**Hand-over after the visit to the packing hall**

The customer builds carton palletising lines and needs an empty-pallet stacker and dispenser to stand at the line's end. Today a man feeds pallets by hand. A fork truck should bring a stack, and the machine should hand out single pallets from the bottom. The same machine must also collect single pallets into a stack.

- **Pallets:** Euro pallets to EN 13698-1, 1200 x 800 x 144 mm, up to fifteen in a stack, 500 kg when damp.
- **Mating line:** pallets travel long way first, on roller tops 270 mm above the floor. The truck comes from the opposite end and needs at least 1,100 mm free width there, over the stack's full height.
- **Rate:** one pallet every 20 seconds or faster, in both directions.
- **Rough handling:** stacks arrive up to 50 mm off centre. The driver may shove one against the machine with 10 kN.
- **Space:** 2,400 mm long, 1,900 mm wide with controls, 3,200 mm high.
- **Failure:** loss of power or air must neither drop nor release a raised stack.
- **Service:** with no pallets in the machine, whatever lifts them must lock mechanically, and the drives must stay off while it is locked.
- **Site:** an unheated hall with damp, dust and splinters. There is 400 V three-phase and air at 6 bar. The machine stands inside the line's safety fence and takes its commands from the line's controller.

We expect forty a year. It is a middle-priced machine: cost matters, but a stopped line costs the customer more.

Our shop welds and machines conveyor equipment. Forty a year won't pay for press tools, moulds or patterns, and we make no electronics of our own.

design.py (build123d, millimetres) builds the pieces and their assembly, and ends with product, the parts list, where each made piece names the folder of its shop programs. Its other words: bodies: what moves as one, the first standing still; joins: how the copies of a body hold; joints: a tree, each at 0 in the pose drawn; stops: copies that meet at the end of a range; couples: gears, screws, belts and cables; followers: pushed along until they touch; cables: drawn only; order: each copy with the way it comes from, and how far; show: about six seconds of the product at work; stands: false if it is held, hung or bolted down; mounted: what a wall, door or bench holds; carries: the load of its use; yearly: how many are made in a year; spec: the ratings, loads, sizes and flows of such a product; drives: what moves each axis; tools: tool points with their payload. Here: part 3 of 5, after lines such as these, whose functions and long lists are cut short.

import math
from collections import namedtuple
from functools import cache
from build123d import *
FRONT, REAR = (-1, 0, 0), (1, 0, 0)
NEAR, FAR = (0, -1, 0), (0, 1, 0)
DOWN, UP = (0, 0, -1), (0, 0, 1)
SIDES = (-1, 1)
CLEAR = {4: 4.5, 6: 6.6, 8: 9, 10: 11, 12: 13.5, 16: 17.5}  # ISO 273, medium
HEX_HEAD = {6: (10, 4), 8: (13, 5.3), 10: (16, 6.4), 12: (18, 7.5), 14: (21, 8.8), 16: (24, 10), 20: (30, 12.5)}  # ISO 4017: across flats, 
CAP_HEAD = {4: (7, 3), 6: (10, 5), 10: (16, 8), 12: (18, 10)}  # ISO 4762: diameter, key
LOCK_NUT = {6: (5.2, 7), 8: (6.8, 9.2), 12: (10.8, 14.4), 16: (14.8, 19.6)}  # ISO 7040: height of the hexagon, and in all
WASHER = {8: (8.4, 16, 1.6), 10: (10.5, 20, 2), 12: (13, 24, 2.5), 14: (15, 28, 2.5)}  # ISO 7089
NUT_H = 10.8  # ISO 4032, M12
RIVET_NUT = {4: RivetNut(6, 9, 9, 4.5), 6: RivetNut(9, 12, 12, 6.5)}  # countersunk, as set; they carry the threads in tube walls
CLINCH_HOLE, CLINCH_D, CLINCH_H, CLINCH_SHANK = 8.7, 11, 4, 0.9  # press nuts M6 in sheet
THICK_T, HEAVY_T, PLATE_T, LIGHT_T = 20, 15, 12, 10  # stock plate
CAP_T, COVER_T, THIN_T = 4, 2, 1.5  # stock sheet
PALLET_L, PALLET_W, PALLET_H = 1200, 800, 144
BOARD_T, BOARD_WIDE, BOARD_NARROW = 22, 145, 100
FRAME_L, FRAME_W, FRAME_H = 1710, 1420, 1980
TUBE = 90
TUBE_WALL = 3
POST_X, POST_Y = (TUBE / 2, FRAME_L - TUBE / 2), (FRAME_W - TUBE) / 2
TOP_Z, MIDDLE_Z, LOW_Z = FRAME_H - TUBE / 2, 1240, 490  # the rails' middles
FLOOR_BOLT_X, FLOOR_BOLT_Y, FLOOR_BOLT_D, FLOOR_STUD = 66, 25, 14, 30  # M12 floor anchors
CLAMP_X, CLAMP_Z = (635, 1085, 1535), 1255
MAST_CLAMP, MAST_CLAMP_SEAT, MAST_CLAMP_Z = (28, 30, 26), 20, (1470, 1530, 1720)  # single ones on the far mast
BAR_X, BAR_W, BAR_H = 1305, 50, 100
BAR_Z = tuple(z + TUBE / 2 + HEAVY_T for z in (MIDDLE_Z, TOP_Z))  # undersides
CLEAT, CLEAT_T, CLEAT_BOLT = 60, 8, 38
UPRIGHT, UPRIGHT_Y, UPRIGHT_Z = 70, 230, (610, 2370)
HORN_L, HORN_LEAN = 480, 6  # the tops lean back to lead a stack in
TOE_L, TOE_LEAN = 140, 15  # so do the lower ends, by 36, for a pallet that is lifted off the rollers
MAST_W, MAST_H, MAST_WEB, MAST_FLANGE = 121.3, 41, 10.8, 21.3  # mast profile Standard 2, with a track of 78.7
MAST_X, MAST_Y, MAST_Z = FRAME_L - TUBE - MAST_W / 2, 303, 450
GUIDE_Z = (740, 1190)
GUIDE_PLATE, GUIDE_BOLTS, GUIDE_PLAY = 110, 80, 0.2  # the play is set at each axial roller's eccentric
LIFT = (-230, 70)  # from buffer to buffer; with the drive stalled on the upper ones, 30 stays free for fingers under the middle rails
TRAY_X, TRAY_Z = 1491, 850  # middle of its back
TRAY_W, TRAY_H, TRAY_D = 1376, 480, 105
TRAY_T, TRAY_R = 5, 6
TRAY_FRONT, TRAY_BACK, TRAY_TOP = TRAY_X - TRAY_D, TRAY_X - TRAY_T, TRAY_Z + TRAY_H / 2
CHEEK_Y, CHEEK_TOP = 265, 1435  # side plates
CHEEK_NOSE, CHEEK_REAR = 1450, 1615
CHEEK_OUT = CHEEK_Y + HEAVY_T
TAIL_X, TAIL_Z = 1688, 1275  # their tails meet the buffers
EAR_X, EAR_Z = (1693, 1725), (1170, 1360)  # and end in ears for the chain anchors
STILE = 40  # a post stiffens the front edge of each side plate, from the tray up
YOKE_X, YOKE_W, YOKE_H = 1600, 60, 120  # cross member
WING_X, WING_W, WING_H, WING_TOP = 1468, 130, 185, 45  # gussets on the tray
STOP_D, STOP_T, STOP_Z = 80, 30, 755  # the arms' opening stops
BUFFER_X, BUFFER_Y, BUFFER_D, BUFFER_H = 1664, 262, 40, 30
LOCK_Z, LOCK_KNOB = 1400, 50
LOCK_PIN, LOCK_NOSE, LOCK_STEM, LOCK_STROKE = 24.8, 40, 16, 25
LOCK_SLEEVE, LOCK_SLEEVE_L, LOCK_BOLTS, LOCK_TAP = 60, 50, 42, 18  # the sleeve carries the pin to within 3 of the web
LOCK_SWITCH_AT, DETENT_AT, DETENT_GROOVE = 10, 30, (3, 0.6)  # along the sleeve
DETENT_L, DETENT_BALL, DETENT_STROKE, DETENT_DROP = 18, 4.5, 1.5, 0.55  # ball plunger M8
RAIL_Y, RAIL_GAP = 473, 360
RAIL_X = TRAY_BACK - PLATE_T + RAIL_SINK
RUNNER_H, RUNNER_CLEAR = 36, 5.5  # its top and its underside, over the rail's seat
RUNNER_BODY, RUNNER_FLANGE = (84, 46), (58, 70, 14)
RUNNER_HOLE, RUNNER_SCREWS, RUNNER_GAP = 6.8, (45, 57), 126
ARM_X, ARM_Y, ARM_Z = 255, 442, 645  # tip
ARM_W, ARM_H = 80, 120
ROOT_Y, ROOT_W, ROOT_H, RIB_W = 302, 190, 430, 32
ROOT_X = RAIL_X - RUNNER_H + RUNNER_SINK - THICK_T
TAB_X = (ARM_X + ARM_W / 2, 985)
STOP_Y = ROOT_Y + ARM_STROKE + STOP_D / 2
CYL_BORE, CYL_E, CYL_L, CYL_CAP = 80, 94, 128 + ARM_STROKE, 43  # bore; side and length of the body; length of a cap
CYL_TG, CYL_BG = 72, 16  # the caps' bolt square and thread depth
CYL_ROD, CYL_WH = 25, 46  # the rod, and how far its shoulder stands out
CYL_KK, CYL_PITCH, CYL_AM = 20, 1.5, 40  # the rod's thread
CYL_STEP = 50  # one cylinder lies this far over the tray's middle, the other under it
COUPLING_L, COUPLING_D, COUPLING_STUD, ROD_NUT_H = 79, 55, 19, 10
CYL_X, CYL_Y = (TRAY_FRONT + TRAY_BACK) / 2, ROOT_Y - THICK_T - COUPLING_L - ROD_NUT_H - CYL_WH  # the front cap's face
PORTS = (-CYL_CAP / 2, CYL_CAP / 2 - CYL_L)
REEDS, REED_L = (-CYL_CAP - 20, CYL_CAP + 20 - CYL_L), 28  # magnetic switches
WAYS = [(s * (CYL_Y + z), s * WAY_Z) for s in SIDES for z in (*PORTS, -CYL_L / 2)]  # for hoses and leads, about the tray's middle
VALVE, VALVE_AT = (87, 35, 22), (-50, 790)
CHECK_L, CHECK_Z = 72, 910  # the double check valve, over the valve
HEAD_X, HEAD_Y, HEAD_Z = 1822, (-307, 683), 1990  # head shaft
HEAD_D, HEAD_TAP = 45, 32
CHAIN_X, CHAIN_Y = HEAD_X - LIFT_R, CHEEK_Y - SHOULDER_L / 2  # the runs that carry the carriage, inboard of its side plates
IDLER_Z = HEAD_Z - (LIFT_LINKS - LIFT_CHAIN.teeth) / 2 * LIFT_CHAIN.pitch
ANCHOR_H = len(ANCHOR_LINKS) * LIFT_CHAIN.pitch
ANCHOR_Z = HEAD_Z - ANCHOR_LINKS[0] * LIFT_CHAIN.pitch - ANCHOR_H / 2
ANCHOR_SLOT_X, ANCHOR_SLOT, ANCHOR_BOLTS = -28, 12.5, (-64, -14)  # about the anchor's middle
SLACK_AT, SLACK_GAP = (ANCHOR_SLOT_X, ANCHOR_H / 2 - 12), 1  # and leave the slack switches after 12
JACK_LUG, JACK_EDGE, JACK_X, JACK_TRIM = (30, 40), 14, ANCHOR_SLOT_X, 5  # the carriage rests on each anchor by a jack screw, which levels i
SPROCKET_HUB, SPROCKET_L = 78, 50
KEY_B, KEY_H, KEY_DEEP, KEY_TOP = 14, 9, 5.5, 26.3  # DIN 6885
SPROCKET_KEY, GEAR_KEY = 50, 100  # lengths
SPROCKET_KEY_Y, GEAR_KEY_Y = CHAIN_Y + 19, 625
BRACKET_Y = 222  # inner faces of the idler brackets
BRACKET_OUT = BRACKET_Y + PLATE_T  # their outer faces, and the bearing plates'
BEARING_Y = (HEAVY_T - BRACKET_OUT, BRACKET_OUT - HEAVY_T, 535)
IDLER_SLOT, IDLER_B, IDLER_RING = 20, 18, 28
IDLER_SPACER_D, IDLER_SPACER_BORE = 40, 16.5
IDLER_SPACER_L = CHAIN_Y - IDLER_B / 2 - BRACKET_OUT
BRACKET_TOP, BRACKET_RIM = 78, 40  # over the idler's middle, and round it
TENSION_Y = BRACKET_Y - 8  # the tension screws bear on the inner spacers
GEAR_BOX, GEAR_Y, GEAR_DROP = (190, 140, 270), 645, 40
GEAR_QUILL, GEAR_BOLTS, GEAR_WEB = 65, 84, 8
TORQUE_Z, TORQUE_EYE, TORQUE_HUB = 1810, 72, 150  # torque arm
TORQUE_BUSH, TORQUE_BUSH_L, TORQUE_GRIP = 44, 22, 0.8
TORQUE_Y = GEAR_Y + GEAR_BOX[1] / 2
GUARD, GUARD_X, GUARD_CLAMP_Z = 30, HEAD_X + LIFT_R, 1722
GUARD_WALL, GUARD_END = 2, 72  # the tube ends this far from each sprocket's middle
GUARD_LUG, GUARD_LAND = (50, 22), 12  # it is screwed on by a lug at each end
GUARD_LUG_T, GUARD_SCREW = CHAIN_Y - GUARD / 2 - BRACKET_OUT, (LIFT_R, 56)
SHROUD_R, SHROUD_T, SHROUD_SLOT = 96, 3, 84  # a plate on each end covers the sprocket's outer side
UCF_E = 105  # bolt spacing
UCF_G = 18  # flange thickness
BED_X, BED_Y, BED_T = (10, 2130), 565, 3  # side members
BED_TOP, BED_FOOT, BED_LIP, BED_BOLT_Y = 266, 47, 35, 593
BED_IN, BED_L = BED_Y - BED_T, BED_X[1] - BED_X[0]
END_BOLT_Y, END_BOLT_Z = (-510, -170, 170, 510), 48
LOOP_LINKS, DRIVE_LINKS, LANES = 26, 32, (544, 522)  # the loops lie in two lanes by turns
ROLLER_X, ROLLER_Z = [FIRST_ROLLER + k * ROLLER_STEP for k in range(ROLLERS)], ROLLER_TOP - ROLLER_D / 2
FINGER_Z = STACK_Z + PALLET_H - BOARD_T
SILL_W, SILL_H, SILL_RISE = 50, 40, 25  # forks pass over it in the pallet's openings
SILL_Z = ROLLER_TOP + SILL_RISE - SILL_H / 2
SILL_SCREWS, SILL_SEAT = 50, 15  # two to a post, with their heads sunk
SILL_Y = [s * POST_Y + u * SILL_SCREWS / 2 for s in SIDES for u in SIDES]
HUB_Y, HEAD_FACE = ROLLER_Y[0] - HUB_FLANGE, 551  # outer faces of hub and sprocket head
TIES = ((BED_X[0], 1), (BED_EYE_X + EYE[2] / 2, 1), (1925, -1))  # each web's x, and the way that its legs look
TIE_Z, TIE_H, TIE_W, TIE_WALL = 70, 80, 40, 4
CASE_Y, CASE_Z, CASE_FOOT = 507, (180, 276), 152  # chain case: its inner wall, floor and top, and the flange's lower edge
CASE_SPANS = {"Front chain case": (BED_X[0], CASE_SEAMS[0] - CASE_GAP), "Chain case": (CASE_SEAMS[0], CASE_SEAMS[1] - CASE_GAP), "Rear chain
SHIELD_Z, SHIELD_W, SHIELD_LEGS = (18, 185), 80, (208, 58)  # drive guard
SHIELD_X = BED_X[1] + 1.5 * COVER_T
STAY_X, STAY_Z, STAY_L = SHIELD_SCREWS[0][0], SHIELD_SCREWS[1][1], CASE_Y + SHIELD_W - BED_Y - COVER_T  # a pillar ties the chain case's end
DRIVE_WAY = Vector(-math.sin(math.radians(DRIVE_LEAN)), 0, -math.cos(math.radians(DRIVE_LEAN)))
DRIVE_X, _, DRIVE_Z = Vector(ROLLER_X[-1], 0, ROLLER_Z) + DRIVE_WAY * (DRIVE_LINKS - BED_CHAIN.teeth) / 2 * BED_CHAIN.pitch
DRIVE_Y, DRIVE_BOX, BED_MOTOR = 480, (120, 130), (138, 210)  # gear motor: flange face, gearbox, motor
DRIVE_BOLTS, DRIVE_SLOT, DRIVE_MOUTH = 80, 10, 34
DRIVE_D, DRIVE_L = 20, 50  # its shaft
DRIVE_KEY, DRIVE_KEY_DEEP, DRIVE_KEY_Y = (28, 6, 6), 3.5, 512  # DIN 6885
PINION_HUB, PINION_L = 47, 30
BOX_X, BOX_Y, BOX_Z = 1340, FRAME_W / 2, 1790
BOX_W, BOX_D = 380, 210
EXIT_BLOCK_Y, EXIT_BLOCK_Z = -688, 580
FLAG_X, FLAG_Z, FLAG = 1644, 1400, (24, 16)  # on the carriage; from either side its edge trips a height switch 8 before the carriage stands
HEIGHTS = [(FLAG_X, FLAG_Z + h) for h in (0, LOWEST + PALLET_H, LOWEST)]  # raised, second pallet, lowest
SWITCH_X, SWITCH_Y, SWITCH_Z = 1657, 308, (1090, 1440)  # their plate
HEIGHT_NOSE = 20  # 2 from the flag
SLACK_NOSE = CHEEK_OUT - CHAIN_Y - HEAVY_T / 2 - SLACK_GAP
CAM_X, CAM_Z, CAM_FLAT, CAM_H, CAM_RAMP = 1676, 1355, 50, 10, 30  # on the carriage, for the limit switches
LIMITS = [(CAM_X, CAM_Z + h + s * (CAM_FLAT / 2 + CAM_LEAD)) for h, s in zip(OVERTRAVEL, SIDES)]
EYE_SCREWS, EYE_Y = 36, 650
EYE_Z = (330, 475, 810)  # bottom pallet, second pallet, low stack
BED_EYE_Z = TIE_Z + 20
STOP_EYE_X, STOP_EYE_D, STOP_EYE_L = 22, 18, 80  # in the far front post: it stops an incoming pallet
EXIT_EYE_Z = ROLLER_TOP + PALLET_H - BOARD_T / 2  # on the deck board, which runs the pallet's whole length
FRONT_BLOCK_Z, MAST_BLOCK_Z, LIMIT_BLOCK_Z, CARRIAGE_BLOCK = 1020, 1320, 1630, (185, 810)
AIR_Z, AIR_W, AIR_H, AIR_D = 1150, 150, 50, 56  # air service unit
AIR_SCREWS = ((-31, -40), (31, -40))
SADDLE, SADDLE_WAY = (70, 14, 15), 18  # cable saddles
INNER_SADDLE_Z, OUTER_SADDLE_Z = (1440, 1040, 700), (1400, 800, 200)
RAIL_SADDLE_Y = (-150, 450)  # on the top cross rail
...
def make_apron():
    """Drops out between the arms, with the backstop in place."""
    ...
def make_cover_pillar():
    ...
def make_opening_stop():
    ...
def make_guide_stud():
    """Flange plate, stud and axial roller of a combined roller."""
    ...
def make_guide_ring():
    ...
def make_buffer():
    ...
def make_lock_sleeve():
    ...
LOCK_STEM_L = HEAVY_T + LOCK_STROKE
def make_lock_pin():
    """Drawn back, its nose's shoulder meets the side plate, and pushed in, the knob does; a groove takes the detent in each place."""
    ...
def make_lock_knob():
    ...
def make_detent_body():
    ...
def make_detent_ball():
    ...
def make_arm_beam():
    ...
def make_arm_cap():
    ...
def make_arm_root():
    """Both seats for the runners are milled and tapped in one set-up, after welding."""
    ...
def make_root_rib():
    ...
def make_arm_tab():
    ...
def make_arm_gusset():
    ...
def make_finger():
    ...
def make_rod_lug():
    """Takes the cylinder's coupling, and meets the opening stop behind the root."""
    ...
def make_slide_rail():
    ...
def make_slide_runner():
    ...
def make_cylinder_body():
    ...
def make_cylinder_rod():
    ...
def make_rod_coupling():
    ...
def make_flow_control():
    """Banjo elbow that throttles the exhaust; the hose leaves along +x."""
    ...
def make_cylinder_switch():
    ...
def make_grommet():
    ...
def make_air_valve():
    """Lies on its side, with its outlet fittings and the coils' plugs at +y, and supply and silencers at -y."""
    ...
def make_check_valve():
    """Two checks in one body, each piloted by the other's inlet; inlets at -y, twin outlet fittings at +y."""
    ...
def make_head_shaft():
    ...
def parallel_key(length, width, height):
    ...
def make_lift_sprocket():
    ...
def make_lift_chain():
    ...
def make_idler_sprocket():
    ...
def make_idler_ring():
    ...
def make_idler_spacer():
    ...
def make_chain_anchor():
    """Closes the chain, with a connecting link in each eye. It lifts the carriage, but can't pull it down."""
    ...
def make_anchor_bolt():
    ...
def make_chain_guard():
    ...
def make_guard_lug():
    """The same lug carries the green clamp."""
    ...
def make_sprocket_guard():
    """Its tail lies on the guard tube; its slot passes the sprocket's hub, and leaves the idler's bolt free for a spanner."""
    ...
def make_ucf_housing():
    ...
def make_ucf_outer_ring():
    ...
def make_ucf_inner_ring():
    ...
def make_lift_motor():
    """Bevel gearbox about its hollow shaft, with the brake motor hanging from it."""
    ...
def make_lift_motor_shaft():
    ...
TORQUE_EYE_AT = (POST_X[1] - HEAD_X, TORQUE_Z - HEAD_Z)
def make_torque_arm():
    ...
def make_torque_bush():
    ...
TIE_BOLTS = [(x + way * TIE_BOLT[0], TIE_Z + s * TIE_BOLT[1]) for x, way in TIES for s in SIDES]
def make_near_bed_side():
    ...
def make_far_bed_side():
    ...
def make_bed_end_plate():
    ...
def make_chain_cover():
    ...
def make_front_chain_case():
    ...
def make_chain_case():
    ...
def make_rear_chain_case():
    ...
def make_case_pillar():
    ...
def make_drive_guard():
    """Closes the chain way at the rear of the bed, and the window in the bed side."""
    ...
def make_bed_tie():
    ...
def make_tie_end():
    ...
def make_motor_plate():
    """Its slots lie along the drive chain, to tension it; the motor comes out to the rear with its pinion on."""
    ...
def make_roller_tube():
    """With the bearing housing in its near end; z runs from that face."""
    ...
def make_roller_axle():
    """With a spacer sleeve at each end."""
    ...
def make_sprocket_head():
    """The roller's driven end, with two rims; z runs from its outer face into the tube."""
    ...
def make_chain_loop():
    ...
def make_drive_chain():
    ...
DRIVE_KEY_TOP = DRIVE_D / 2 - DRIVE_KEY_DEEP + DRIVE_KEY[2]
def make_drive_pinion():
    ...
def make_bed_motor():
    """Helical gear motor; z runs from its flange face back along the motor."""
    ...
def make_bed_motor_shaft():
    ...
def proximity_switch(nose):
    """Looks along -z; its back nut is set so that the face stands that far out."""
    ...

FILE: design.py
def make_air_unit():
    """Lockable valve, filter-regulator with gauge, and pressure switch in a row along x, on a wall bracket."""
    step, middle = AIR_W / 3, AIR_D / 2 + 3
    with BuildPart() as unit:
        block((AIR_W, AIR_H, AIR_D), (0, 0, 3))
        fillet(unit.edges().filter_by(Axis.X), 5)
        block((TUBE - 10, 2 * AIR_H, 5))
        boss(42, 130, (0, 0, middle), NEAR)  # bowl
        boss(12, 145, (0, 0, middle), NEAR)  # drain
        boss(36, 75, (0, 0, middle), FAR)  # regulator knob
        boss(32, 50, (step, 0, middle), FAR)  # lockable knob
        boss(24, AIR_H, (-step, 0, middle), FAR)  # pressure switch
        boss(40, AIR_D + 20)  # gauge
        boss(12, AIR_W / 2 + 25, (0, 0, middle), REAR)  # plug for the supply hose
        for u, v in AIR_SCREWS:
            bore(CLEAR[6], 5, (u, v, 0))
    return unit.part


def make_earth_stud():
    with BuildPart() as stud:
        boss(EARTH_COLLAR, EARTH_SEAT)
        boss(6, EARTH_SEAT + EARTH_STUD)
        chamfer(stud.edges().group_by(Axis.Z)[-1], 0.5)
    return stud.part


def make_earth_lug():
    """The wire leaves along +x."""
    with BuildPart() as lug:
        with BuildSketch():
            Circle(6)
            Rectangle(EARTH_LUG_L / 2 + 2, EARTH_BARREL - 2, align=(Align.MIN, Align.CENTER))
            Circle(3.2, mode=Mode.SUBTRACT)
        extrude(amount=EARTH_LUG_T)
        boss(EARTH_BARREL, EARTH_LUG_L / 2, (EARTH_LUG_L, 0, EARTH_SEAT), FRONT)
    return lug.part


def make_drive_box():
    """Steel enclosure about the middle of its back, open to +y, with a sealing rim, and a gland plate in its floor."""
    floor = -BOX_W / 2
    with BuildPart() as box:
        block((BOX_W, BOX_D, BOX_W), (0, BOX_D / 2, floor))
        fillet(box.edges().filter_by(Axis.Y), 3)
        block((BOX_W - 2 * BOX_T, BOX_D - 2 * BOX_T, BOX_W - BOX_T - CAP_T), (0, BOX_D / 2, floor + CAP_T), Mode.SUBTRACT)
        block((BOX_W - 2 * BOX_RIM, 4 * BOX_T, BOX_W - 2 * BOX_RIM), (0, BOX_D, floor + BOX_RIM), Mode.SUBTRACT)
        for u, v in square(LID_SCREWS):
            with Locations((u, BOX_D - LID_TAP / 2, v)):
                Box(LID_LUG - 2, LID_TAP, LID_LUG - 2)
            boss(LID_POST, GASKET_GAP, (u, BOX_D, v), FAR)
            bore(6, LID_TAP, (u, BOX_D + GASKET_GAP, v), NEAR)
        with Locations((*BOX_EARTH, floor + CAP_T)):
            add(make_earth_stud())
        for at in [(s * DIN_SCREWS / 2, DIN_POST, z) for z in DIN_Z for s in SIDES]:
            boss(14, DIN_POST, at, NEAR)
            bore(4, DIN_POST - BOX_T, at, NEAR)
        for x, z in BOX_BOLTS:
            bore(CLEAR[6], BOX_T, (x - BOX_X, 0, z - BOX_Z), FAR)
        for x, y in GLAND_POINTS:
            bore(GLAND_HOLE, CAP_T, (x, y, floor))
        with Locations((BOX_W / 2, *FAN_AT)):
            Box(2 * BOX_T, LOUVRE_CUT, LOUVRE_CUT, mode=Mode.SUBTRACT)
        block((*INLET_CUT, CAP_T), (*INLET_AT, floor), Mode.SUBTRACT)
        for u, v in square(*INLET_SCREWS):
            bore(4, CAP_T, (INLET_AT[0] + u, INLET_AT[1] + v, floor))
    return box.part


def make_box_lid():
    with BuildPart() as lid:
        with BuildSketch():
            RectangleRounded(BOX_W, BOX_W, 3)
            with Locations(*square(LID_SCREWS)):
                Circle(CLEAR[6] / 2, mode=Mode.SUBTRACT)
            with Locations(STOP_AT, ISOLATOR_AT, RESET_AT):
                Circle(PANEL_HOLE / 2, mode=Mode.SUBTRACT)
            with Locations(OUTLET_AT):
                Rectangle(LOUVRE_CUT, LOUVRE_CUT, mode=Mode.SUBTRACT)
        extrude(amount=LID_T)
        with Locations((*LID_EARTH, LID_T)):
            add(make_earth_stud())
    return lid.part


def make_lid_gasket():
    """Runs round each lid screw too; drawn at its free thickness."""
    with BuildPart() as gasket:
        with BuildSketch():
            RectangleRounded(BOX_W - 2, BOX_W - 2, 3)
            Rectangle(BOX_W - 2 * BOX_RIM, BOX_W - 2 * LID_LUG + 2, mode=Mode.SUBTRACT)
            Rectangle(BOX_W - 2 * LID_LUG + 2, BOX_W - 2 * BOX_RIM, mode=Mode.SUBTRACT)
            with Locations(*square(LID_SCREWS)):
                Circle(LID_POST / 2 + 0.5, mode=Mode.SUBTRACT)
        extrude(amount=GASKET_T)
    return gasket.part


def louvre(wall):
    """Snaps into a square cut-out in a wall that thick."""
    with BuildPart() as frame:
        block((LOUVRE, LOUVRE, 6))
        fillet(frame.edges().filter_by(Axis.Z), 4)
        block((LOUVRE_CUT, LOUVRE_CUT, 10), (0, 0, -10))
        block((LOUVRE_CUT + 0.8, 20, 2), (0, 0, -wall - 2))  # barbs
        block((LOUVRE_CUT - 2, LOUVRE_CUT - 2, 14), (0, 0, -10), Mode.SUBTRACT)
        with GridLocations(0, 11, 1, 8):
            Box(LOUVRE_CUT - 8, 7, 6, align=ON_BASE, mode=Mode.SUBTRACT)
    return frame.part


def make_filter_fan():
    with BuildPart() as fan:
        block((LOUVRE_CUT, LOUVRE_CUT, FAN_DEEP - 10), (0, 0, -FAN_DEEP))
        bore(FAN_D, FAN_DEEP, along=DOWN)
        boss(0.4 * FAN_D, FAN_DEEP - 10, (0, 0, -FAN_DEEP))
        with Locations((0, 0, 9 - FAN_DEEP)):
            with PolarLocations(0.35 * FAN_D, 7):
                Box(0.34 * FAN_D, 1.5, 14, rotation=(30, 0, 0))
        add(louvre(BOX_T))
    return fan.part


def make_outlet_filter():
    return louvre(LID_T)


def make_din_rail():
    with BuildPart() as rail:
        block((DIN_L, DIN_W - 8, DIN_H))
        block((DIN_L, DIN_W, 1), (0, 0, DIN_H - 1))
        block((DIN_L, DIN_W - 10, DIN_H), (0, 0, 1), Mode.SUBTRACT)
        for s in SIDES:
            bore(CLEAR[4], 1, (s * DIN_SCREWS / 2, 0, 0))
    return rail.part


def rail_module(name):
    """Clips on a top-hat rail, whose face lies on z = 0; its terminals lie in steps at top and bottom."""
    # The inverters' heat sinks and fans are not drawn
    width, height, depth = MODULES[name].size
    with BuildPart() as module:
        block((width, height, depth), (0, 0, -4))
        block((width, DIN_W - 4, 4), (0, 0, -4), Mode.SUBTRACT)
        block((width, DIN_W, 1), (0, 0, -1), Mode.SUBTRACT)
        for s in SIDES:
            block((width, 24, 14), (0, s * height / 2, depth - 18), Mode.SUBTRACT)
    return module.part


def make_cable_gland():
    with BuildPart() as gland:
        boss(23, GLAND_H)
        fillet(gland.edges().group_by(Axis.Z)[-1], 4)
        extrude(hexagon(25), 6)
        extrude(hexagon(25, 8), 10)
        boss(GLAND_D, 8, along=DOWN)
        bore(GLAND_BORE, GLAND_H + 8, (0, 0, -8))
    return gland.part


def make_gland_nut():
    with BuildPart() as nut:
        extrude(hexagon(GLAND_NUT[0]), GLAND_NUT[1])
        bore(GLAND_D, GLAND_NUT[1])
    return nut.part


def make_supply_inlet():
    width, length, height = INLET
    with BuildPart() as inlet:
        block((width, length, CAP_T))
        block((width - 4, length - 26, height))
        fillet(inlet.edges().filter_by(Axis.Z), 4)
        block((width - 12, length - 34, 12), (0, 0, height - 12), Mode.SUBTRACT)
        with Locations((0, 0, height - 12)):
            with GridLocations(14, 10, 2, 5):
                Cylinder(1.25, 9, align=ON_BASE)
        block(INLET_INSERT, (0, 0, -INLET_INSERT[2]))  # the terminals stand in the box
        for u, v in square(*INLET_SCREWS):
            bore(CLEAR[4], CAP_T, (u, v, 0))
    return inlet.part


def make_stop_collar():
    with BuildPart() as collar:
        boss(60, 1)
        boss(30, 11)
        boss(PANEL_D, 12, along=DOWN)
        bore(18.2, 6, (0, 0, 5))
    return collar.part


def make_stop_button():
    with BuildPart() as head:
        boss(40, 19, (0, 0, 20))
        fillet(head.edges().group_by(Axis.Z)[-1], 9)
        boss(18, 10, (0, 0, 10))
    return head.part


def make_isolator_plate():
    with BuildPart() as plate:
        block((64, 64, 8))
        fillet(plate.edges().filter_by(Axis.Z), 4)
        boss(PANEL_D, 12, along=DOWN)
        bore(10.2, 16, (0, 0, -8))
    return plate.part


def make_isolator_knob():
    with BuildPart() as knob:
        boss(10, 16, (0, 0, -7.9))
        boss(48, 6, (0, 0, 8.1))
        block((12, 54, 24), (0, 0, 8.1))
        bore(7, 12, (-6, 16, 23), REAR)  # for a padlock
    return knob.part


def make_reset_collar():
    with BuildPart() as collar:
        boss(30, 9)
        chamfer(collar.edges().group_by(Axis.Z)[-1], 1.5)
        boss(PANEL_D, 12, along=DOWN)
        bore(19.2, 7, (0, 0, 2))
    return collar.part


def make_reset_key():
    with BuildPart() as key:
        boss(19, 8.5, (0, 0, 2.1))
        block((2, 8, 14), (0, 0, 10))
        with BuildSketch(Plane.YZ):
            with Locations((0, 32)):
                RectangleRounded(24, 20, 7)
        extrude(amount=1, both=True)
    return key.part


def contact_block(width):
    """Screws on behind the lid."""
    with BuildPart() as contacts:
        boss(30, 12, (0, 0, -LID_T), DOWN)
        block((width, 40, CONTACTS_L - LID_T - 12), (0, 0, -CONTACTS_L))
        bore(PANEL_D, 11, (0, 0, -LID_T), DOWN)
    return contacts.part


# ---------------------------------------------------------------- pallet and standard parts

def make_pallet():
    edge = PALLET_W / 2
    rows = [(0, BOARD_WIDE)] + [(s * (edge - BOARD_NARROW / 2), BOARD_NARROW) for s in SIDES]
    deck = [(k * (edge - BOARD_WIDE / 2) / 2, BOARD_NARROW if k % 2 else BOARD_WIDE) for k in range(-2, 3)]
    with BuildPart() as pallet:
        for y, width in rows:
            block((PALLET_L, width, BOARD_T), (0, y, 0))
        for x in (k * (PALLET_L - BOARD_WIDE) / 2 for k in (-1, 0, 1)):
            for y, width in rows:
                block((BOARD_WIDE - 2, width - 2, PALLET_H - 3 * BOARD_T), (x, y, BOARD_T))
            block((BOARD_WIDE, PALLET_W, BOARD_T), (x, 0, PALLET_H - 2 * BOARD_T))
        for y, width in deck:
            block((PALLET_L, width, BOARD_T), (0, y, PALLET_H - BOARD_T))
        with GridLocations(PALLET_L, PALLET_W, 2, 2):
            Box(24, 24, PALLET_H, rotation=(0, 0, 45), align=ON_BASE, mode=Mode.SUBTRACT)
    return pallet.part


@cache
def standard_screw(standard, d, length):
    with BuildPart() as screw:
        boss(d, length, along=DOWN)
        chamfer(screw.edges().group_by(Axis.Z)[0], 0.5)
        if standard == "ISO4017":
            flats, height = HEX_HEAD[d]
            extrude(hexagon(flats), height)
        elif standard == "ISO4762":
            head, key = CAP_HEAD[d]
            boss(head, d)
            extrude(hexagon(key, d), -0.55 * d, mode=Mode.SUBTRACT)
        else:
            extrude(hexagon(d / 2), -d / 2, mode=Mode.SUBTRACT)
    return screw.part


def standard_nut(d, height):
    with BuildPart() as nut:
        extrude(hexagon(HEX_HEAD[d][0]), height)
        bore(d, height)
    return nut.part


def lock_nut(d):
    with BuildPart() as nut:
        extrude(hexagon(HEX_HEAD[d][0]), LOCK_NUT[d][0])
        boss(0.9 * HEX_HEAD[d][0], LOCK_NUT[d][1])
        bore(d, LOCK_NUT[d][1])
    return nut.part


def rivet_nut(d, wall):
    """As set: its head lies flush on z = 0, and its neck is folded to a collar behind a wall that thick."""
    hole, head, length, threaded = RIVET_NUT[d]
    with BuildPart() as nut:
        boss(hole, length)
        Cone(head / 2, hole / 2, (head - hole) / 2, align=ON_BASE)
        boss(head, 1.5, (0, 0, wall))
        bore(d, length)
        bore(1.2 * d, length - threaded)
    return nut.part


def make_press_nut():
    with BuildPart() as nut:
        boss(CLINCH_D, CLINCH_H)
        boss(CLINCH_HOLE, CLINCH_SHANK, along=DOWN)
        Hole(3)
    return nut.part


# ---------------------------------------------------------------- where the units stand

FLIP = Rot(180, 0, 0)
POSTS = [(x, s) for x in POST_X for s in SIDES]
BAR_ENDS = [(z, s) for z in BAR_Z for s in SIDES]
TUBES = {  # those that carry rivet nuts
    "Near front post": [Pos(POST_X[0], -POST_Y, PLATE_T)],
    "Far front post": [Pos(POST_X[0], POST_Y, PLATE_T)],
    "Near rear post": [Pos(POST_X[1], -POST_Y, PLATE_T)],
    "Far rear post": [Pos(POST_X[1], POST_Y, PLATE_T)],
    "Far top rail": [place((POST_X[0], POST_Y, TOP_Z), REAR)],
    "Middle rail": [place((TUBE, s * POST_Y, MIDDLE_Z), REAR, (0, 0, -s)) for s in SIDES],
    "Cross rail": [place((POST_X[1], POST_Y - TUBE / 2, TOP_Z), NEAR)],
}
NUT_KINDS = {"Small rivet nut": 4, "Frame rivet nut": 6}
NUT_SEATS = {nut: [(f"{tube}-{k}", at * place(hole.at, hole.along)) for tube, places in TUBES.items() for k, at in enumerate(places, 1) for hole in HOLES[tube]
                   if hole.d == RIVET_NUT[d].hole] for nut, d in NUT_KINDS.items()}
FEET = [place((x, s * POST_Y, 0), UP, (s, 0, 0)) for x, s in POSTS]
MASTS = [place((MAST_X, s * (MAST_Y + MAST_H), MAST_Z), UP, (-s, 0, 0)) for s in SIDES]
MAST_CLAMPS = [MASTS[1] * place(hole.at, REAR, FAR) for hole in HOLES["Mast"] if hole.pitch]
CLEAT_BOLTS = [Pos(BAR_X + BAR_W + CLEAT_BOLT, s * POST_Y, z + CLEAT_T) for z, s in BAR_ENDS]
UPRIGHTS = [Pos(BAR_X - UPRIGHT / 2, s * UPRIGHT_Y, UPRIGHT_Z[0]) for s in SIDES]
BAR_SLEEVES = [place((BAR_X, s * UPRIGHT_Y, z), REAR) for z in UPRIGHT_BOLT_Z for s in SIDES]
HORNS = [Pos(BAR_X - UPRIGHT / 2, s * UPRIGHT_Y, UPRIGHT_Z[1]) * Rot(0, HORN_LEAN, 0) for s in SIDES]
TOES = [at * FLIP * Rot(0, TOE_LEAN, 0) for at in UPRIGHTS]
STRIKERS = [(TAIL_Z - LIGHT_T, 1), (CHEEK_TOP + LIGHT_T, -1)]  # height of a pad's face, and the way that its buffer looks
BUFFER_SEATS = [(z + end - way * BUFFER_H, way) for (z, way), end in zip(STRIKERS, LIFT)]
STILES = [Pos(CHEEK_NOSE + STILE / 2, s * (CHEEK_Y - STILE / 2), TRAY_TOP) for s in SIDES]
GUIDES = [across(MAST_X, CHEEK_OUT, z, s) for s in SIDES for z in GUIDE_Z]
STOPS = [place((TRAY_BACK, s * STOP_Y, STOP_Z), FRONT) for s in SIDES]
ROOTS = [place((ROOT_X, s * (ROOT_Y + ROOT_W / 2), TRAY_Z), REAR, (0, s, 0)) for s in SIDES]
RUNNERS = [place((RAIL_X, at.position.Y + y, TRAY_Z + z), FRONT, NEAR) for at in ROOTS for z, y in square(RAIL_GAP, RUNNER_GAP)]
CYLINDERS = [across(CYL_X, CYL_Y, TRAY_Z + s * CYL_STEP, s, FRONT) for s in SIDES]
ELBOWS = [at * place((0, CYL_E / 2, z), FAR, FRONT) for at in CYLINDERS for z in PORTS]
VALVE_PLACE, CHECK_PLACE = (place((TRAY_X, VALVE_AT[0], z), REAR, FAR) for z in (VALVE_AT[1], CHECK_Z))
LOCK = across(MAST_X, CHEEK_OUT, LOCK_Z, 1)
DETENT = LOCK * place((0, DETENT_DROP - DETENT_STROKE - LOCK_PIN / 2, DETENT_AT), FAR)
LOCK_SWITCH = LOCK * place((-LOCK_SLEEVE / 2, 0, LOCK_SWITCH_AT), FRONT, FAR)
ANCHORS = [standing(CHAIN_X, CHAIN_Y - HEAVY_T / 2, ANCHOR_Z, HEAVY_T, s) for s in SIDES]
JACK_LUGS = ([place((CHAIN_X + JACK_X, s * CHAIN_Y, EAR_Z[1]), UP, (-s, 0, 0)) for s in SIDES]
             + [place((HEAD_X, s * TENSION_Y, IDLER_Z + BRACKET_TOP), UP, (-s, 0, 0)) for s in SIDES])
BEARINGS = [place((HEAD_X, y, HEAD_Z), NEAR if y > 0 else FAR) for y in BEARING_Y]
BEARING_BOLTS = [at * Pos(u, v, UCF_G) for at in BEARINGS for u, v in square(UCF_E)]
SPROCKETS = [across(HEAD_X, CHAIN_Y, HEAD_Z, s, FRONT) for s in SIDES]
TORQUE_END = place((POST_X[1], TORQUE_Y + TORQUE_BUSH_L, TORQUE_Z), FAR)
IDLERS = [across(HEAD_X, BRACKET_Y, IDLER_Z, s) for s in SIDES]
GUARD_ENDS = [(s, z, way) for s in SIDES for z, way in ((IDLER_Z, 1), (HEAD_Z, -1))]  # each sprocket's side and height, and the way to its guard tube
GUARD_LUGS = [across(GUARD_X, BRACKET_OUT, z + way * GUARD_SCREW[1], s, (0, 0, way)) for s, z, way in GUARD_ENDS]
SHROUDS = [place((HEAD_X, s * (CHAIN_Y + (GUARD + SHROUD_T) / 2), z), (0, way, 0)) * Pos(0, 0, -SHROUD_T / 2) for s, z, way in GUARD_ENDS]
CLAMP_LUG = place((GUARD_X - GUARD / 2, GUARD / 2 - CHAIN_Y - GUARD_LUG[0] + GUARD_LAND, GUARD_CLAMP_Z), FRONT, FAR)
CASES = [place((front, CASE_Y + THIN_T / 2, 0), REAR, FAR) for front, _ in CASE_SPANS.values()]
STAY = place((STAY_X, CASE_Y, STAY_Z), NEAR)
BED_BOLTS = [Pos(x, s * BED_BOLT_Y, PLATE_T + BED_T) for x, s in POSTS]
MOTOR_BOLTS = [place((DRIVE_X + u, DRIVE_Y + LIGHT_T, DRIVE_Z + v), FAR) for u, v in square(DRIVE_BOLTS)]
ROLLER_HEADS = [place((x, HEAD_FACE, ROLLER_Z), NEAR, DOWN if k % 2 else UP) for k, x in enumerate(ROLLER_X)]
DRIVE_CHAIN = place((ROLLER_X[-1], LANES[1], ROLLER_Z), FAR, tuple(DRIVE_WAY))
PINION_KEY_WAY = (-DRIVE_WAY.Z, 0, DRIVE_WAY.X)
PINION = place((DRIVE_X, LANES[1], DRIVE_Z), NEAR, PINION_KEY_WAY)
HEIGHT_SWITCHES, LIMIT_SWITCHES = ([place((x, SWITCH_Y + CAP_T, z), FAR) for x, z in points] for points in (HEIGHTS, LIMITS))
SLACK_SWITCHES = [place((CHAIN_X + SLACK_AT[0], s * CHEEK_OUT, ANCHOR_Z + SLACK_AT[1]), (0, s, 0)) for s in SIDES]
EYES = ([place((TUBE, EYE_Y, z), REAR, NEAR) for z in EYE_Z]
        + [place((FRAME_L, -EYE_Y, EXIT_EYE_Z), REAR, FAR), place((TIES[1][0], 0, BED_EYE_Z), FRONT, UP)])
STOP_EYE = place((STOP_EYE_X, POST_Y - TUBE / 2, EYE_Z[0]), FAR)
LIMIT_BLOCK = place((POST_X[1], POST_Y - TUBE / 2, LIMIT_BLOCK_Z), NEAR, FRONT)
SMALL_BLOCKS = [place((TUBE, POST_Y, FRONT_BLOCK_Z), REAR, FAR), place((FRAME_L, EXIT_BLOCK_Y, EXIT_BLOCK_Z), REAR, FAR)]
LARGE_BLOCKS = [place((POST_X[1], POST_Y - TUBE / 2, MAST_BLOCK_Z), NEAR), place((TRAY_X, *CARRIAGE_BLOCK), REAR, FAR)]
SADDLES = ([place((x, FRAME_W / 2, 2 * MIDDLE_Z - CLAMP_Z), FAR, UP) for x in CLAMP_X] + [place((POST_X[1], FRAME_W / 2, z), FAR) for z in OUTER_SADDLE_Z]
           + [place((POST_X[1], POST_Y - TUBE / 2, z), NEAR) for z in INNER_SADDLE_Z] + [place((CHEEK_SADDLE[0], CHEEK_Y, CHEEK_SADDLE[1]), NEAR, UP)]
           + [Pos(POST_X[1], y, FRAME_H) for y in RAIL_SADDLE_Y])

BOX, LID = Pos(BOX_X, BOX_Y, BOX_Z), place((BOX_X, LID_Y, BOX_Z), NEAR)
GLANDS = ([(BOX * place((x, y, -BOX_W / 2), DOWN), CAP_T) for x, y in GLAND_POINTS]  # each with its wall
          + [(place((x, BED_Y, DRIVE_Z), FAR, UP), BED_T) for x in BED_GLAND_X])
EARTH_STUDS = [place((FRAME_EARTH[0], FRAME_W / 2, FRAME_EARTH[1]), FAR, UP), place((FRAME_L, POST_Y, BED_EARTH[1]), REAR, NEAR),
               place((BED_EARTH[0], BED_Y, BED_EARTH[1]), FAR, FRONT)]
EARTH_LUGS = [at * Pos(0, 0, EARTH_SEAT) for at in (*EARTH_STUDS, BOX * Pos(*BOX_EARTH, CAP_T - BOX_W / 2), LID * Pos(*LID_EARTH, LID_T))]
FAN_PLACE = BOX * place((BOX_W / 2, *FAN_AT), REAR, FAR)
INLET_PLACE = BOX * place((*INLET_AT, -BOX_W / 2), DOWN)
STOP_PLACE, ISOLATOR_PLACE, RESET_PLACE = (place((BOX_X + u, LID_Y, BOX_Z + v), FAR, FRONT) for u, v in (STOP_AT, ISOLATOR_AT, RESET_AT))
ON_RAIL = {name: BOX * place((m.x, DIN_POST + DIN_H, DIN_Z[m.rail]), FAR, FRONT) for name, m in MODULES.items()}


def copies(piece, places, shift=Pos()):
    return [at * shift * piece for at in places]


def screws(name, places, shift=Pos()):
    return copies(standard_screw(*SCREWS[name]), places, shift)


def rivet_nuts(name):
    return copies(rivet_nut(NUT_KINDS[name], TUBE_WALL), [at for _, at in NUT_SEATS[name]])


if __name__ == "__main__":
    assembly = Compound(children=[
        *copies(make_foot_plate(), FEET),  # Foot plate
        *copies(make_floor_anchor(), [at * Pos(s * FLOOR_BOLT_X, FLOOR_BOLT_Y) for at in FEET for s in SIDES]),  # Floor anchor
        Pos(POST_X[0], -POST_Y, PLATE_T) * make_near_front_post(),  # Near front post-1
        *copies(make_far_front_post(), TUBES["Far front post"]),  # Far front post
        *copies(make_near_rear_post(), TUBES["Near rear post"]),  # Near rear post
        *copies(make_far_rear_post(), TUBES["Far rear post"]),  # Far rear post
        place((POST_X[0], -POST_Y, TOP_Z), REAR) * make_near_top_rail(),  # Near top rail-1
        *copies(make_far_top_rail(), TUBES["Far top rail"]),  # Far top rail
        *copies(make_middle_rail(), TUBES["Middle rail"]),  # Middle rail
        *copies(make_cross_rail(), TUBES["Cross rail"]),  # Cross rail
        place((POST_X[1], POST_Y - TUBE / 2, LOW_Z), NEAR, FRONT) * make_cross_rail(),  # Cross rail-2
        *rivet_nuts("Small rivet nut"),  # Small rivet nut
        *rivet_nuts("Frame rivet nut"),  # Frame rivet nut
        *copies(make_mast(), MASTS),  # Mast
        *copies(make_rail_pad(), [Pos(BAR_X, s * POST_Y, z - HEAVY_T) for z, s in BAR_ENDS]),  # Rail pad
        *copies(make_bearing_plate(), [standing(HEAD_X, abs(y), HEAD_Z, HEAVY_T, y) for y in BEARING_Y]),  # Bearing plate
        *copies(make_idler_bracket(), [standing(HEAD_X, BRACKET_Y, IDLER_Z, PLATE_T, s) for s in SIDES]),  # Idler bracket
        *copies(make_jack_lug(), JACK_LUGS[2:]),  # Tension lug
        *copies(make_buffer_plate(), [place((BUFFER_X, s * BUFFER_Y, z - (way + s) * THICK_T / 2), (0, 0, s)) for z, way in BUFFER_SEATS for s in SIDES]),  # Buffer plate
        standing(SWITCH_X, SWITCH_Y, SWITCH_Z[0], CAP_T, 1) * make_switch_plate(),  # Switch plate-1
        place((POST_X[1], FRAME_W / 2, TORQUE_Z), FAR) * make_torque_pin(),  # Torque pin-1
        *copies(make_buffer(), [place((BUFFER_X, s * BUFFER_Y, z), (0, 0, way)) for z, way in BUFFER_SEATS for s in SIDES]),  # Buffer
        *copies(make_pipe_clamp(), [place((x, -FRAME_W / 2, CLAMP_Z), NEAR) for x in CLAMP_X]),  # Pipe clamp
        *screws("Clamp screw", [place((x, -FRAME_W / 2 - SADDLE[2], CLAMP_Z), NEAR) for x in CLAMP_X]),  # Clamp screw
        *copies(make_mast_clamp(), MAST_CLAMPS),  # Mast clamp
        *screws("Clamp screw", MAST_CLAMPS, Pos(0, 0, MAST_CLAMP_SEAT)),  # Clamp screw
        place((-SILL_W / 2, FRAME_W / 2, SILL_Z), NEAR) * make_sill(),  # Sill-1
        *screws("Sill screw", [place((-SILL_SEAT, y, SILL_Z), FRONT) for y in SILL_Y]),  # Sill screw

        *copies(make_crossbar(), [place((BAR_X + BAR_W / 2, FRAME_W / 2 - CAP_T, z + BAR_H / 2), NEAR) for z in BAR_Z]),  # Crossbar
        *copies(make_crossbar_cap(), [across(BAR_X + BAR_W / 2, FRAME_W / 2 - CAP_T, z + BAR_H / 2, s) for z, s in BAR_ENDS]),  # Crossbar cap
        *copies(make_crossbar_cleat(), [place((BAR_X + BAR_W, s * POST_Y + CLEAT / 2, z), NEAR) for z, s in BAR_ENDS]),  # Crossbar cleat
        *copies(make_crossbar_sleeve(), BAR_SLEEVES),  # Crossbar sleeve
        *copies(ring(*WASHER[12]), CLEAT_BOLTS),  # Cleat washer
        *screws("Cleat bolt", CLEAT_BOLTS, Pos(0, 0, WASHER[12][2])),  # Cleat bolt
        *copies(make_upright(), UPRIGHTS),  # Upright
        *copies(make_upright_boss(), [place((BAR_X, s * UPRIGHT_Y, z), FRONT) for s in SIDES for z in UPRIGHT_BOLT_Z]),  # Upright boss
        *copies(make_upright_horn(), HORNS),  # Upright horn
        *copies(make_horn_cap(), HORNS, Pos(0, 0, HORN_L)),  # Horn cap
        *copies(make_upright_toe(), TOES),  # Upright toe
        *copies(make_horn_cap(), TOES, Pos(0, 0, TOE_L)),  # Horn cap
        *screws("Upright screw", [place((BAR_X + BAR_W, s * UPRIGHT_Y, z), REAR) for s in SIDES for z in UPRIGHT_BOLT_Z]),  # Upright screw

        place((TRAY_X, 0, TRAY_Z), NEAR) * make_carriage_tray(),  # Carriage tray-1
        *copies(make_carriage_end(), [standing(TRAY_FRONT, TRAY_W / 2, TRAY_Z, PLATE_T, s) for s in SIDES]),  # Carriage end
        *copies(make_rail_plate(), [place((TRAY_BACK, s * RAIL_Y, TRAY_Z), FRONT, NEAR) for s in SIDES]),  # Rail plate
        *copies(make_cylinder_plate(), CYLINDERS),  # Cylinder plate
        *copies(make_side_plate(), [standing(MAST_X, CHEEK_Y, TRAY_Z, HEAVY_T, s) for s in SIDES]),  # Side plate
        *copies(make_carriage_post(), STILES),  # Carriage post
        *copies(make_post_cap(), STILES, Pos(0, 0, STOCK["Carriage post"].length)),  # Post cap
        place((YOKE_X, CHEEK_Y, CHEEK_TOP + YOKE_H / 2), NEAR) * make_cross_member(),  # Cross member-1
        *copies(make_carriage_gusset(), [place((WING_X + (1 - s) * LIGHT_T / 2, s * CHEEK_OUT, TRAY_TOP), (s, 0, 0), (0, s, 0)) for s in SIDES]),  # Carriage gusset
        across(FLAG_X, CHEEK_OUT, FLAG_Z, 1) * make_switch_flag(),  # Switch flag-1
        place((CAM_X + PLATE_T / 2, CHEEK_OUT, CAM_Z), FRONT) * make_limit_cam(),  # Limit cam-1
        *copies(make_striker_pad(), [place((BUFFER_X, s * BUFFER_Y, z), (0, 0, way)) for z, way in STRIKERS for s in SIDES]),  # Striker pad
        *copies(make_jack_lug(), JACK_LUGS[:2]),  # Jack lug
        *copies(make_guide_stud(), GUIDES),  # Guide stud
        *copies(make_guide_ring(), GUIDES),  # Guide ring
        *screws("Guide bolt", [at * place((u, v, -HEAVY_T), DOWN) for at in GUIDES for u, v in square(GUIDE_BOLTS)]),  # Guide bolt
        LOCK * make_lock_sleeve(),  # Lock sleeve-1
        *screws("Sleeve bolt", [LOCK * place((u, v, -HEAVY_T), DOWN) for u, v in square(LOCK_BOLTS)]),  # Sleeve bolt
        LOCK * make_lock_pin(),  # Lock pin-1
        LOCK * place((0, 0, -LOCK_STEM_L), DOWN) * make_lock_knob(),  # Lock knob-1
        DETENT * make_detent_body(),  # Detent body-1
        DETENT * make_detent_ball(),  # Detent ball-1
        *copies(make_opening_stop(), STOPS),  # Opening stop
        *copies(ring(13, 37, 3), STOPS, Pos(0, 0, STOP_T)),  # Stop washer
        *screws("Stop bolt", STOPS, Pos(0, 0, STOP_T + 3)),  # Stop bolt
        *copies(lock_nut(12), STOPS, place((0, 0, -TRAY_T), DOWN)),  # Stop nut
        *copies(make_cover_pillar(), [place((TRAY_BACK, y, TRAY_Z + z), FRONT) for y, z in COVER_POINTS]),  # Cover pillar
        place((TRAY_FRONT, 0, TRAY_Z), FRONT, NEAR) * make_fascia(),  # Fascia-1
        place((TRAY_FRONT, 0, TRAY_Z), FRONT, NEAR) * make_apron(),  # Apron-1
        *screws("Cover screw", [place((TRAY_FRONT - THIN_T, y, TRAY_Z + z), FRONT) for y, z in FASCIA_SCREWS + APRON_SCREWS]),  # Cover screw

        *copies(make_arm_beam(), [place((ARM_X + CAP_T, s * ARM_Y, ARM_Z + ARM_H / 2), REAR, FAR) for s in SIDES]),  # Arm beam
        *copies(make_arm_cap(), [place((ARM_X, s * ARM_Y, ARM_Z + ARM_H / 2), REAR, FAR) for s in SIDES]),  # Arm cap
        *copies(make_arm_root(), ROOTS),  # Arm root
        *copies(make_root_rib(), [standing(ROOT_X - RIB_W / 2, ARM_Y + ARM_W / 2, TRAY_Z, LIGHT_T, s) for s in SIDES]),  # Root rib
        *copies(make_arm_gusset(), [standing(ROOT_X, ARM_Y - LIGHT_T / 2, ARM_Z + ARM_H, LIGHT_T, s) for s in SIDES]),  # Arm gusset
        *copies(make_arm_tab(), [Pos(x, s * ARM_Y, FINGER_Z) for s in SIDES for x in TAB_X]),  # Arm tab
        *copies(make_finger(), [place((x, s * ARM_Y, FINGER_Z - HEAVY_T), UP, (-s, 0, 0)) for s in SIDES for x in TAB_X]),  # Finger
        *copies(make_rod_lug(), [standing(CYL_X, ROOT_Y - THICK_T, TRAY_Z, THICK_T, s) for s in SIDES]),  # Rod lug
        *copies(make_slide_rail(), [place((RAIL_X, y, TRAY_Z + z), FRONT, NEAR) for y, z in square(2 * RAIL_Y, RAIL_GAP)]),  # Slide rail
        *copies(make_slide_runner(), RUNNERS),  # Slide runner
        *screws("Slide screw", [at * place((u, v, RUNNER_H - RUNNER_FLANGE[2]), DOWN) for at in RUNNERS for u, v in square(*RUNNER_SCREWS)]),  # Slide screw
        *screws("Slide screw", [place((TRAY_X, y, TRAY_Z + z), REAR) for y, z in RAIL_SCREWS]),  # Slide screw
        *copies(make_cylinder_body(), CYLINDERS),  # Cylinder body
        *copies(make_cylinder_rod(), CYLINDERS),  # Cylinder rod
        *copies(standard_nut(CYL_KK, ROD_NUT_H), CYLINDERS, Pos(0, 0, CYL_WH)),  # Rod nut
        *copies(make_rod_coupling(), CYLINDERS, Pos(0, 0, CYL_WH + ROD_NUT_H)),  # Rod coupling
        *screws("Cylinder screw", [at * Pos(u, v, PLATE_T) for at in CYLINDERS for u, v in square(CYL_TG)]),  # Cylinder screw
        *copies(make_flow_control(), ELBOWS),  # Flow control
        *copies(make_cylinder_switch(), [at * place((0, CYL_E / 2 - 4.5, z), FAR, UP) for at in CYLINDERS for z in REEDS]),  # Cylinder switch
        *copies(make_grommet(), [place((TRAY_X, y, TRAY_Z + z), REAR) for y, z in WAYS]),  # Grommet
        VALVE_PLACE * make_air_valve(),  # Air valve-1
        CHECK_PLACE * make_check_valve(),  # Check valve-1
        *screws("Valve screw", [place((TRAY_X + VALVE[2], y, z), REAR) for y, z in VALVE_POINTS]),  # Valve screw

        place((HEAD_X, HEAD_Y[0], HEAD_Z), FAR, FRONT) * make_head_shaft(),  # Head shaft-1
        *copies(make_ucf_housing(), BEARINGS),  # Bearing housing
        *copies(make_ucf_outer_ring(), BEARINGS),  # Insert outer ring
        *copies(make_ucf_inner_ring(), BEARINGS),  # Insert inner ring
        *copies(ring(*WASHER[14]), BEARING_BOLTS),  # Bearing washer
        *screws("Bearing bolt", BEARING_BOLTS, Pos(0, 0, WASHER[14][2])),  # Bearing bolt
        *copies(parallel_key(SPROCKET_KEY, KEY_B, KEY_H), [place((HEAD_X - HEAD_D / 2 + KEY_DEEP, s * SPROCKET_KEY_Y, HEAD_Z), FRONT, FAR) for s in SIDES]),  # Sprocket key
        place((HEAD_X - HEAD_D / 2 + KEY_DEEP, GEAR_KEY_Y, HEAD_Z), FRONT, FAR) * parallel_key(GEAR_KEY, KEY_B, KEY_H),  # Gearbox key-1
        *copies(make_lift_sprocket(), SPROCKETS),  # Lift sprocket
        *screws("Sprocket set screw", SPROCKETS, place((HEAD_D / 2 - KEY_DEEP + KEY_H + SCREWS["Sprocket set screw"][2], 0, SPROCKET_L / 2), REAR)),  # Sprocket set screw
        Pos(HEAD_X, GEAR_Y, HEAD_Z) * make_lift_motor(),  # Lift motor-1
        place((HEAD_X, GEAR_Y, HEAD_Z), FAR, FRONT) * make_lift_motor_shaft(),  # Lift motor shaft-1
        *screws("Shaft bolt", [place((HEAD_X, HEAD_Y[1] + GEAR_WEB, HEAD_Z), FAR)]),  # Shaft bolt
        place((HEAD_X, TORQUE_Y + LIGHT_T, HEAD_Z), NEAR, (TORQUE_EYE_AT[0], 0, TORQUE_EYE_AT[1])) * make_torque_arm(),  # Torque arm-1
        place((POST_X[1], TORQUE_Y, TORQUE_Z), FAR) * make_torque_bush(),  # Torque bush-1
        TORQUE_END * ring(10.5, 30, 2.5),  # Torque washer-1
        *screws("Torque pin bolt", [TORQUE_END], Pos(0, 0, 2.5)),  # Torque pin bolt
        *screws("Torque arm bolt", [place((HEAD_X + u, TORQUE_Y + LIGHT_T, HEAD_Z + v), FAR) for u, v in square(GEAR_BOLTS)]),  # Torque arm bolt
        *copies(make_idler_sprocket(), IDLERS, Pos(0, 0, CHAIN_Y - BRACKET_Y)),  # Idler sprocket
        *copies(make_idler_ring(), IDLERS, Pos(0, 0, PLATE_T + IDLER_SPACER_L)),  # Idler ring
        *copies(make_idler_spacer(), IDLERS, Pos(0, 0, PLATE_T)),  # Idler spacer
        *copies(make_idler_spacer(), IDLERS, FLIP),  # Idler spacer
        *screws("Idler bolt", IDLERS, Pos(0, 0, PLATE_T + IDLER_SPACER_L + IDLER_B)),  # Idler bolt
        *copies(lock_nut(16), IDLERS, place((0, 0, -IDLER_SPACER_L), DOWN)),  # Idler nut
        *screws("Tension screw", [Pos(HEAD_X, s * TENSION_Y, IDLER_Z + IDLER_SPACER_D / 2 + SCREWS["Tension screw"][2]) for s in SIDES]),  # Tension screw
        *copies(make_lift_chain(), [place((HEAD_X, s * CHAIN_Y, HEAD_Z), FAR, DOWN) for s in SIDES]),  # Lift chain
        *copies(make_chain_anchor(), ANCHORS),  # Chain anchor
        *copies(make_anchor_bolt(), [place((CHAIN_X + ANCHOR_SLOT_X, s * CHEEK_Y, ANCHOR_Z + v), (0, -s, 0)) for s in SIDES for v in ANCHOR_BOLTS]),  # Anchor bolt
        *screws("Jack screw", [Pos(CHAIN_X + JACK_X, s * CHAIN_Y, ANCHOR_Z + ANCHOR_H / 2 + SCREWS["Jack screw"][2]) for s in SIDES]),  # Jack screw
        *copies(standard_nut(12, NUT_H), JACK_LUGS, Pos(0, 0, THICK_T)),  # Jack nut
        *copies(make_chain_guard(), [Pos(GUARD_X, s * CHAIN_Y, IDLER_Z + GUARD_END) for s in SIDES]),  # Chain guard
        *copies(make_guard_lug(), [*GUARD_LUGS, CLAMP_LUG]),  # Guard lug
        *copies(make_sprocket_guard(), SHROUDS),  # Sprocket guard
        *screws("Guard screw", [at * place((0, 0, -t), DOWN) for at, t in zip(GUARD_LUGS, 2 * (PLATE_T, HEAVY_T))]),  # Guard screw
        CLAMP_LUG * Pos(0, 0, GUARD_LUG_T) * make_mast_clamp(),  # Guard clamp-1
        *screws("Clamp screw", [CLAMP_LUG], Pos(0, 0, GUARD_LUG_T + MAST_CLAMP_SEAT)),  # Clamp screw

        place((BED_X[0], BED_T / 2 - BED_Y, 0), REAR, FAR) * make_near_bed_side(),  # Near bed side-1
        place((BED_X[0], BED_Y - BED_T / 2, 0), REAR, FAR) * make_far_bed_side(),  # Far bed side-1
        *copies(make_bed_tie(), [place((x, -way * (BED_IN - LIGHT_T), TIE_Z), (0, way, 0), UP) for x, way in TIES]),  # Bed tie
        *copies(make_tie_end(), [across(x, BED_IN - LIGHT_T, TIE_Z, s, (way, 0, 0)) for x, way in TIES for s in SIDES]),  # Tie end
        *screws("Tie bolt", [across(x, BED_Y, z, s) for s in SIDES for x, z in TIE_BOLTS]),  # Tie bolt
        *copies(ring(*WASHER[10]), BED_BOLTS),  # Bed washer
        *screws("Bed bolt", BED_BOLTS, Pos(0, 0, WASHER[10][2])),  # Bed bolt
        place((BED_X[0] - BED_T / 2, 0, 0), NEAR) * make_bed_end_plate(),  # Bed end plate-1
        *screws("End plate bolt", [place((BED_X[0] - BED_T, y, END_BOLT_Z), FRONT) for y in END_BOLT_Y]),  # End plate bolt
        *copies(lock_nut(8), [place((BED_X[0] + TIE_WALL, y, END_BOLT_Z), REAR) for y in END_BOLT_Y]),  # End plate nut
        CASES[0] * make_front_chain_case(),  # Front chain case-1
        CASES[1] * make_chain_case(),  # Chain case-1
        CASES[2] * make_rear_chain_case(),  # Rear chain case-1
        place((BED_X[0], BED_Y + COVER_T / 2, 0), REAR, FAR) * make_chain_cover(),  # Chain cover-1
        Pos(SHIELD_X, BED_Y + COVER_T / 2, SHIELD_Z[0]) * make_drive_guard(),  # Drive guard-1
        *screws("Chain cover screw", [place((x, BED_Y + COVER_T, z), FAR) for x, z in HOOD_SCREWS]),  # Chain cover screw
        *screws("Chain cover screw", [place((x, BED_Y, z), FAR) for x, z in CASE_SCREWS]),  # Chain cover screw
        *copies(make_press_nut(), [place((x, y, z), NEAR) for y, points in ((BED_IN, HOOD_SCREWS), (BED_IN - THIN_T, CASE_SCREWS)) for x, z in points]),  # Press nut
        *copies(make_press_nut(), [STAY], place((0, 0, -THIN_T), DOWN)),  # Press nut
        STAY * make_case_pillar(),  # Case pillar-1
        *screws("Chain cover screw", [STAY], Pos(0, 0, STAY_L + COVER_T)),  # Chain cover screw
        *copies(make_roller_tube(), [place((x, HUB_Y, ROLLER_Z), FAR) for x in ROLLER_X]),  # Roller tube
        *copies(make_sprocket_head(), ROLLER_HEADS),  # Sprocket head
        *copies(make_roller_axle(), [place((x, -BED_IN, ROLLER_Z), FAR) for x in ROLLER_X]),  # Roller axle
        *screws("Axle bolt", [across(x, BED_Y, ROLLER_Z, s) for s in SIDES for x in ROLLER_X]),  # Axle bolt
        *copies(make_chain_loop(), [place((x, LANES[k % 2], ROLLER_Z), FAR if k % 2 else NEAR) for k, x in enumerate(ROLLER_X[:-1])]),  # Chain loop
        DRIVE_CHAIN * make_drive_chain(),  # Drive chain-1
        standing(DRIVE_X, DRIVE_Y, DRIVE_Z, LIGHT_T, 1) * make_motor_plate(),  # Motor plate-1
        place((DRIVE_X, DRIVE_Y, DRIVE_Z), NEAR, DOWN) * make_bed_motor(),  # Bed motor-1
        place((DRIVE_X, DRIVE_Y, DRIVE_Z), NEAR, PINION_KEY_WAY) * make_bed_motor_shaft(),  # Bed motor shaft-1
        *copies(ring(*WASHER[8]), MOTOR_BOLTS),  # Motor washer
        *screws("Motor bolt", MOTOR_BOLTS, Pos(0, 0, WASHER[8][2])),  # Motor bolt
        PINION * make_drive_pinion(),  # Drive pinion-1
        PINION * place((DRIVE_D / 2 - DRIVE_KEY_DEEP, 0, LANES[1] - DRIVE_KEY_Y), REAR) * parallel_key(*DRIVE_KEY),  # Pinion key-1
        *screws("Pinion set screw", [PINION], place((DRIVE_KEY_TOP + SCREWS["Pinion set screw"][2], 0, PINION_L / 2), REAR)),  # Pinion set screw

        *copies(proximity_switch(HEIGHT_NOSE), HEIGHT_SWITCHES),  # Height switch
        *copies(proximity_switch(SLACK_NOSE), SLACK_SWITCHES),  # Slack switch
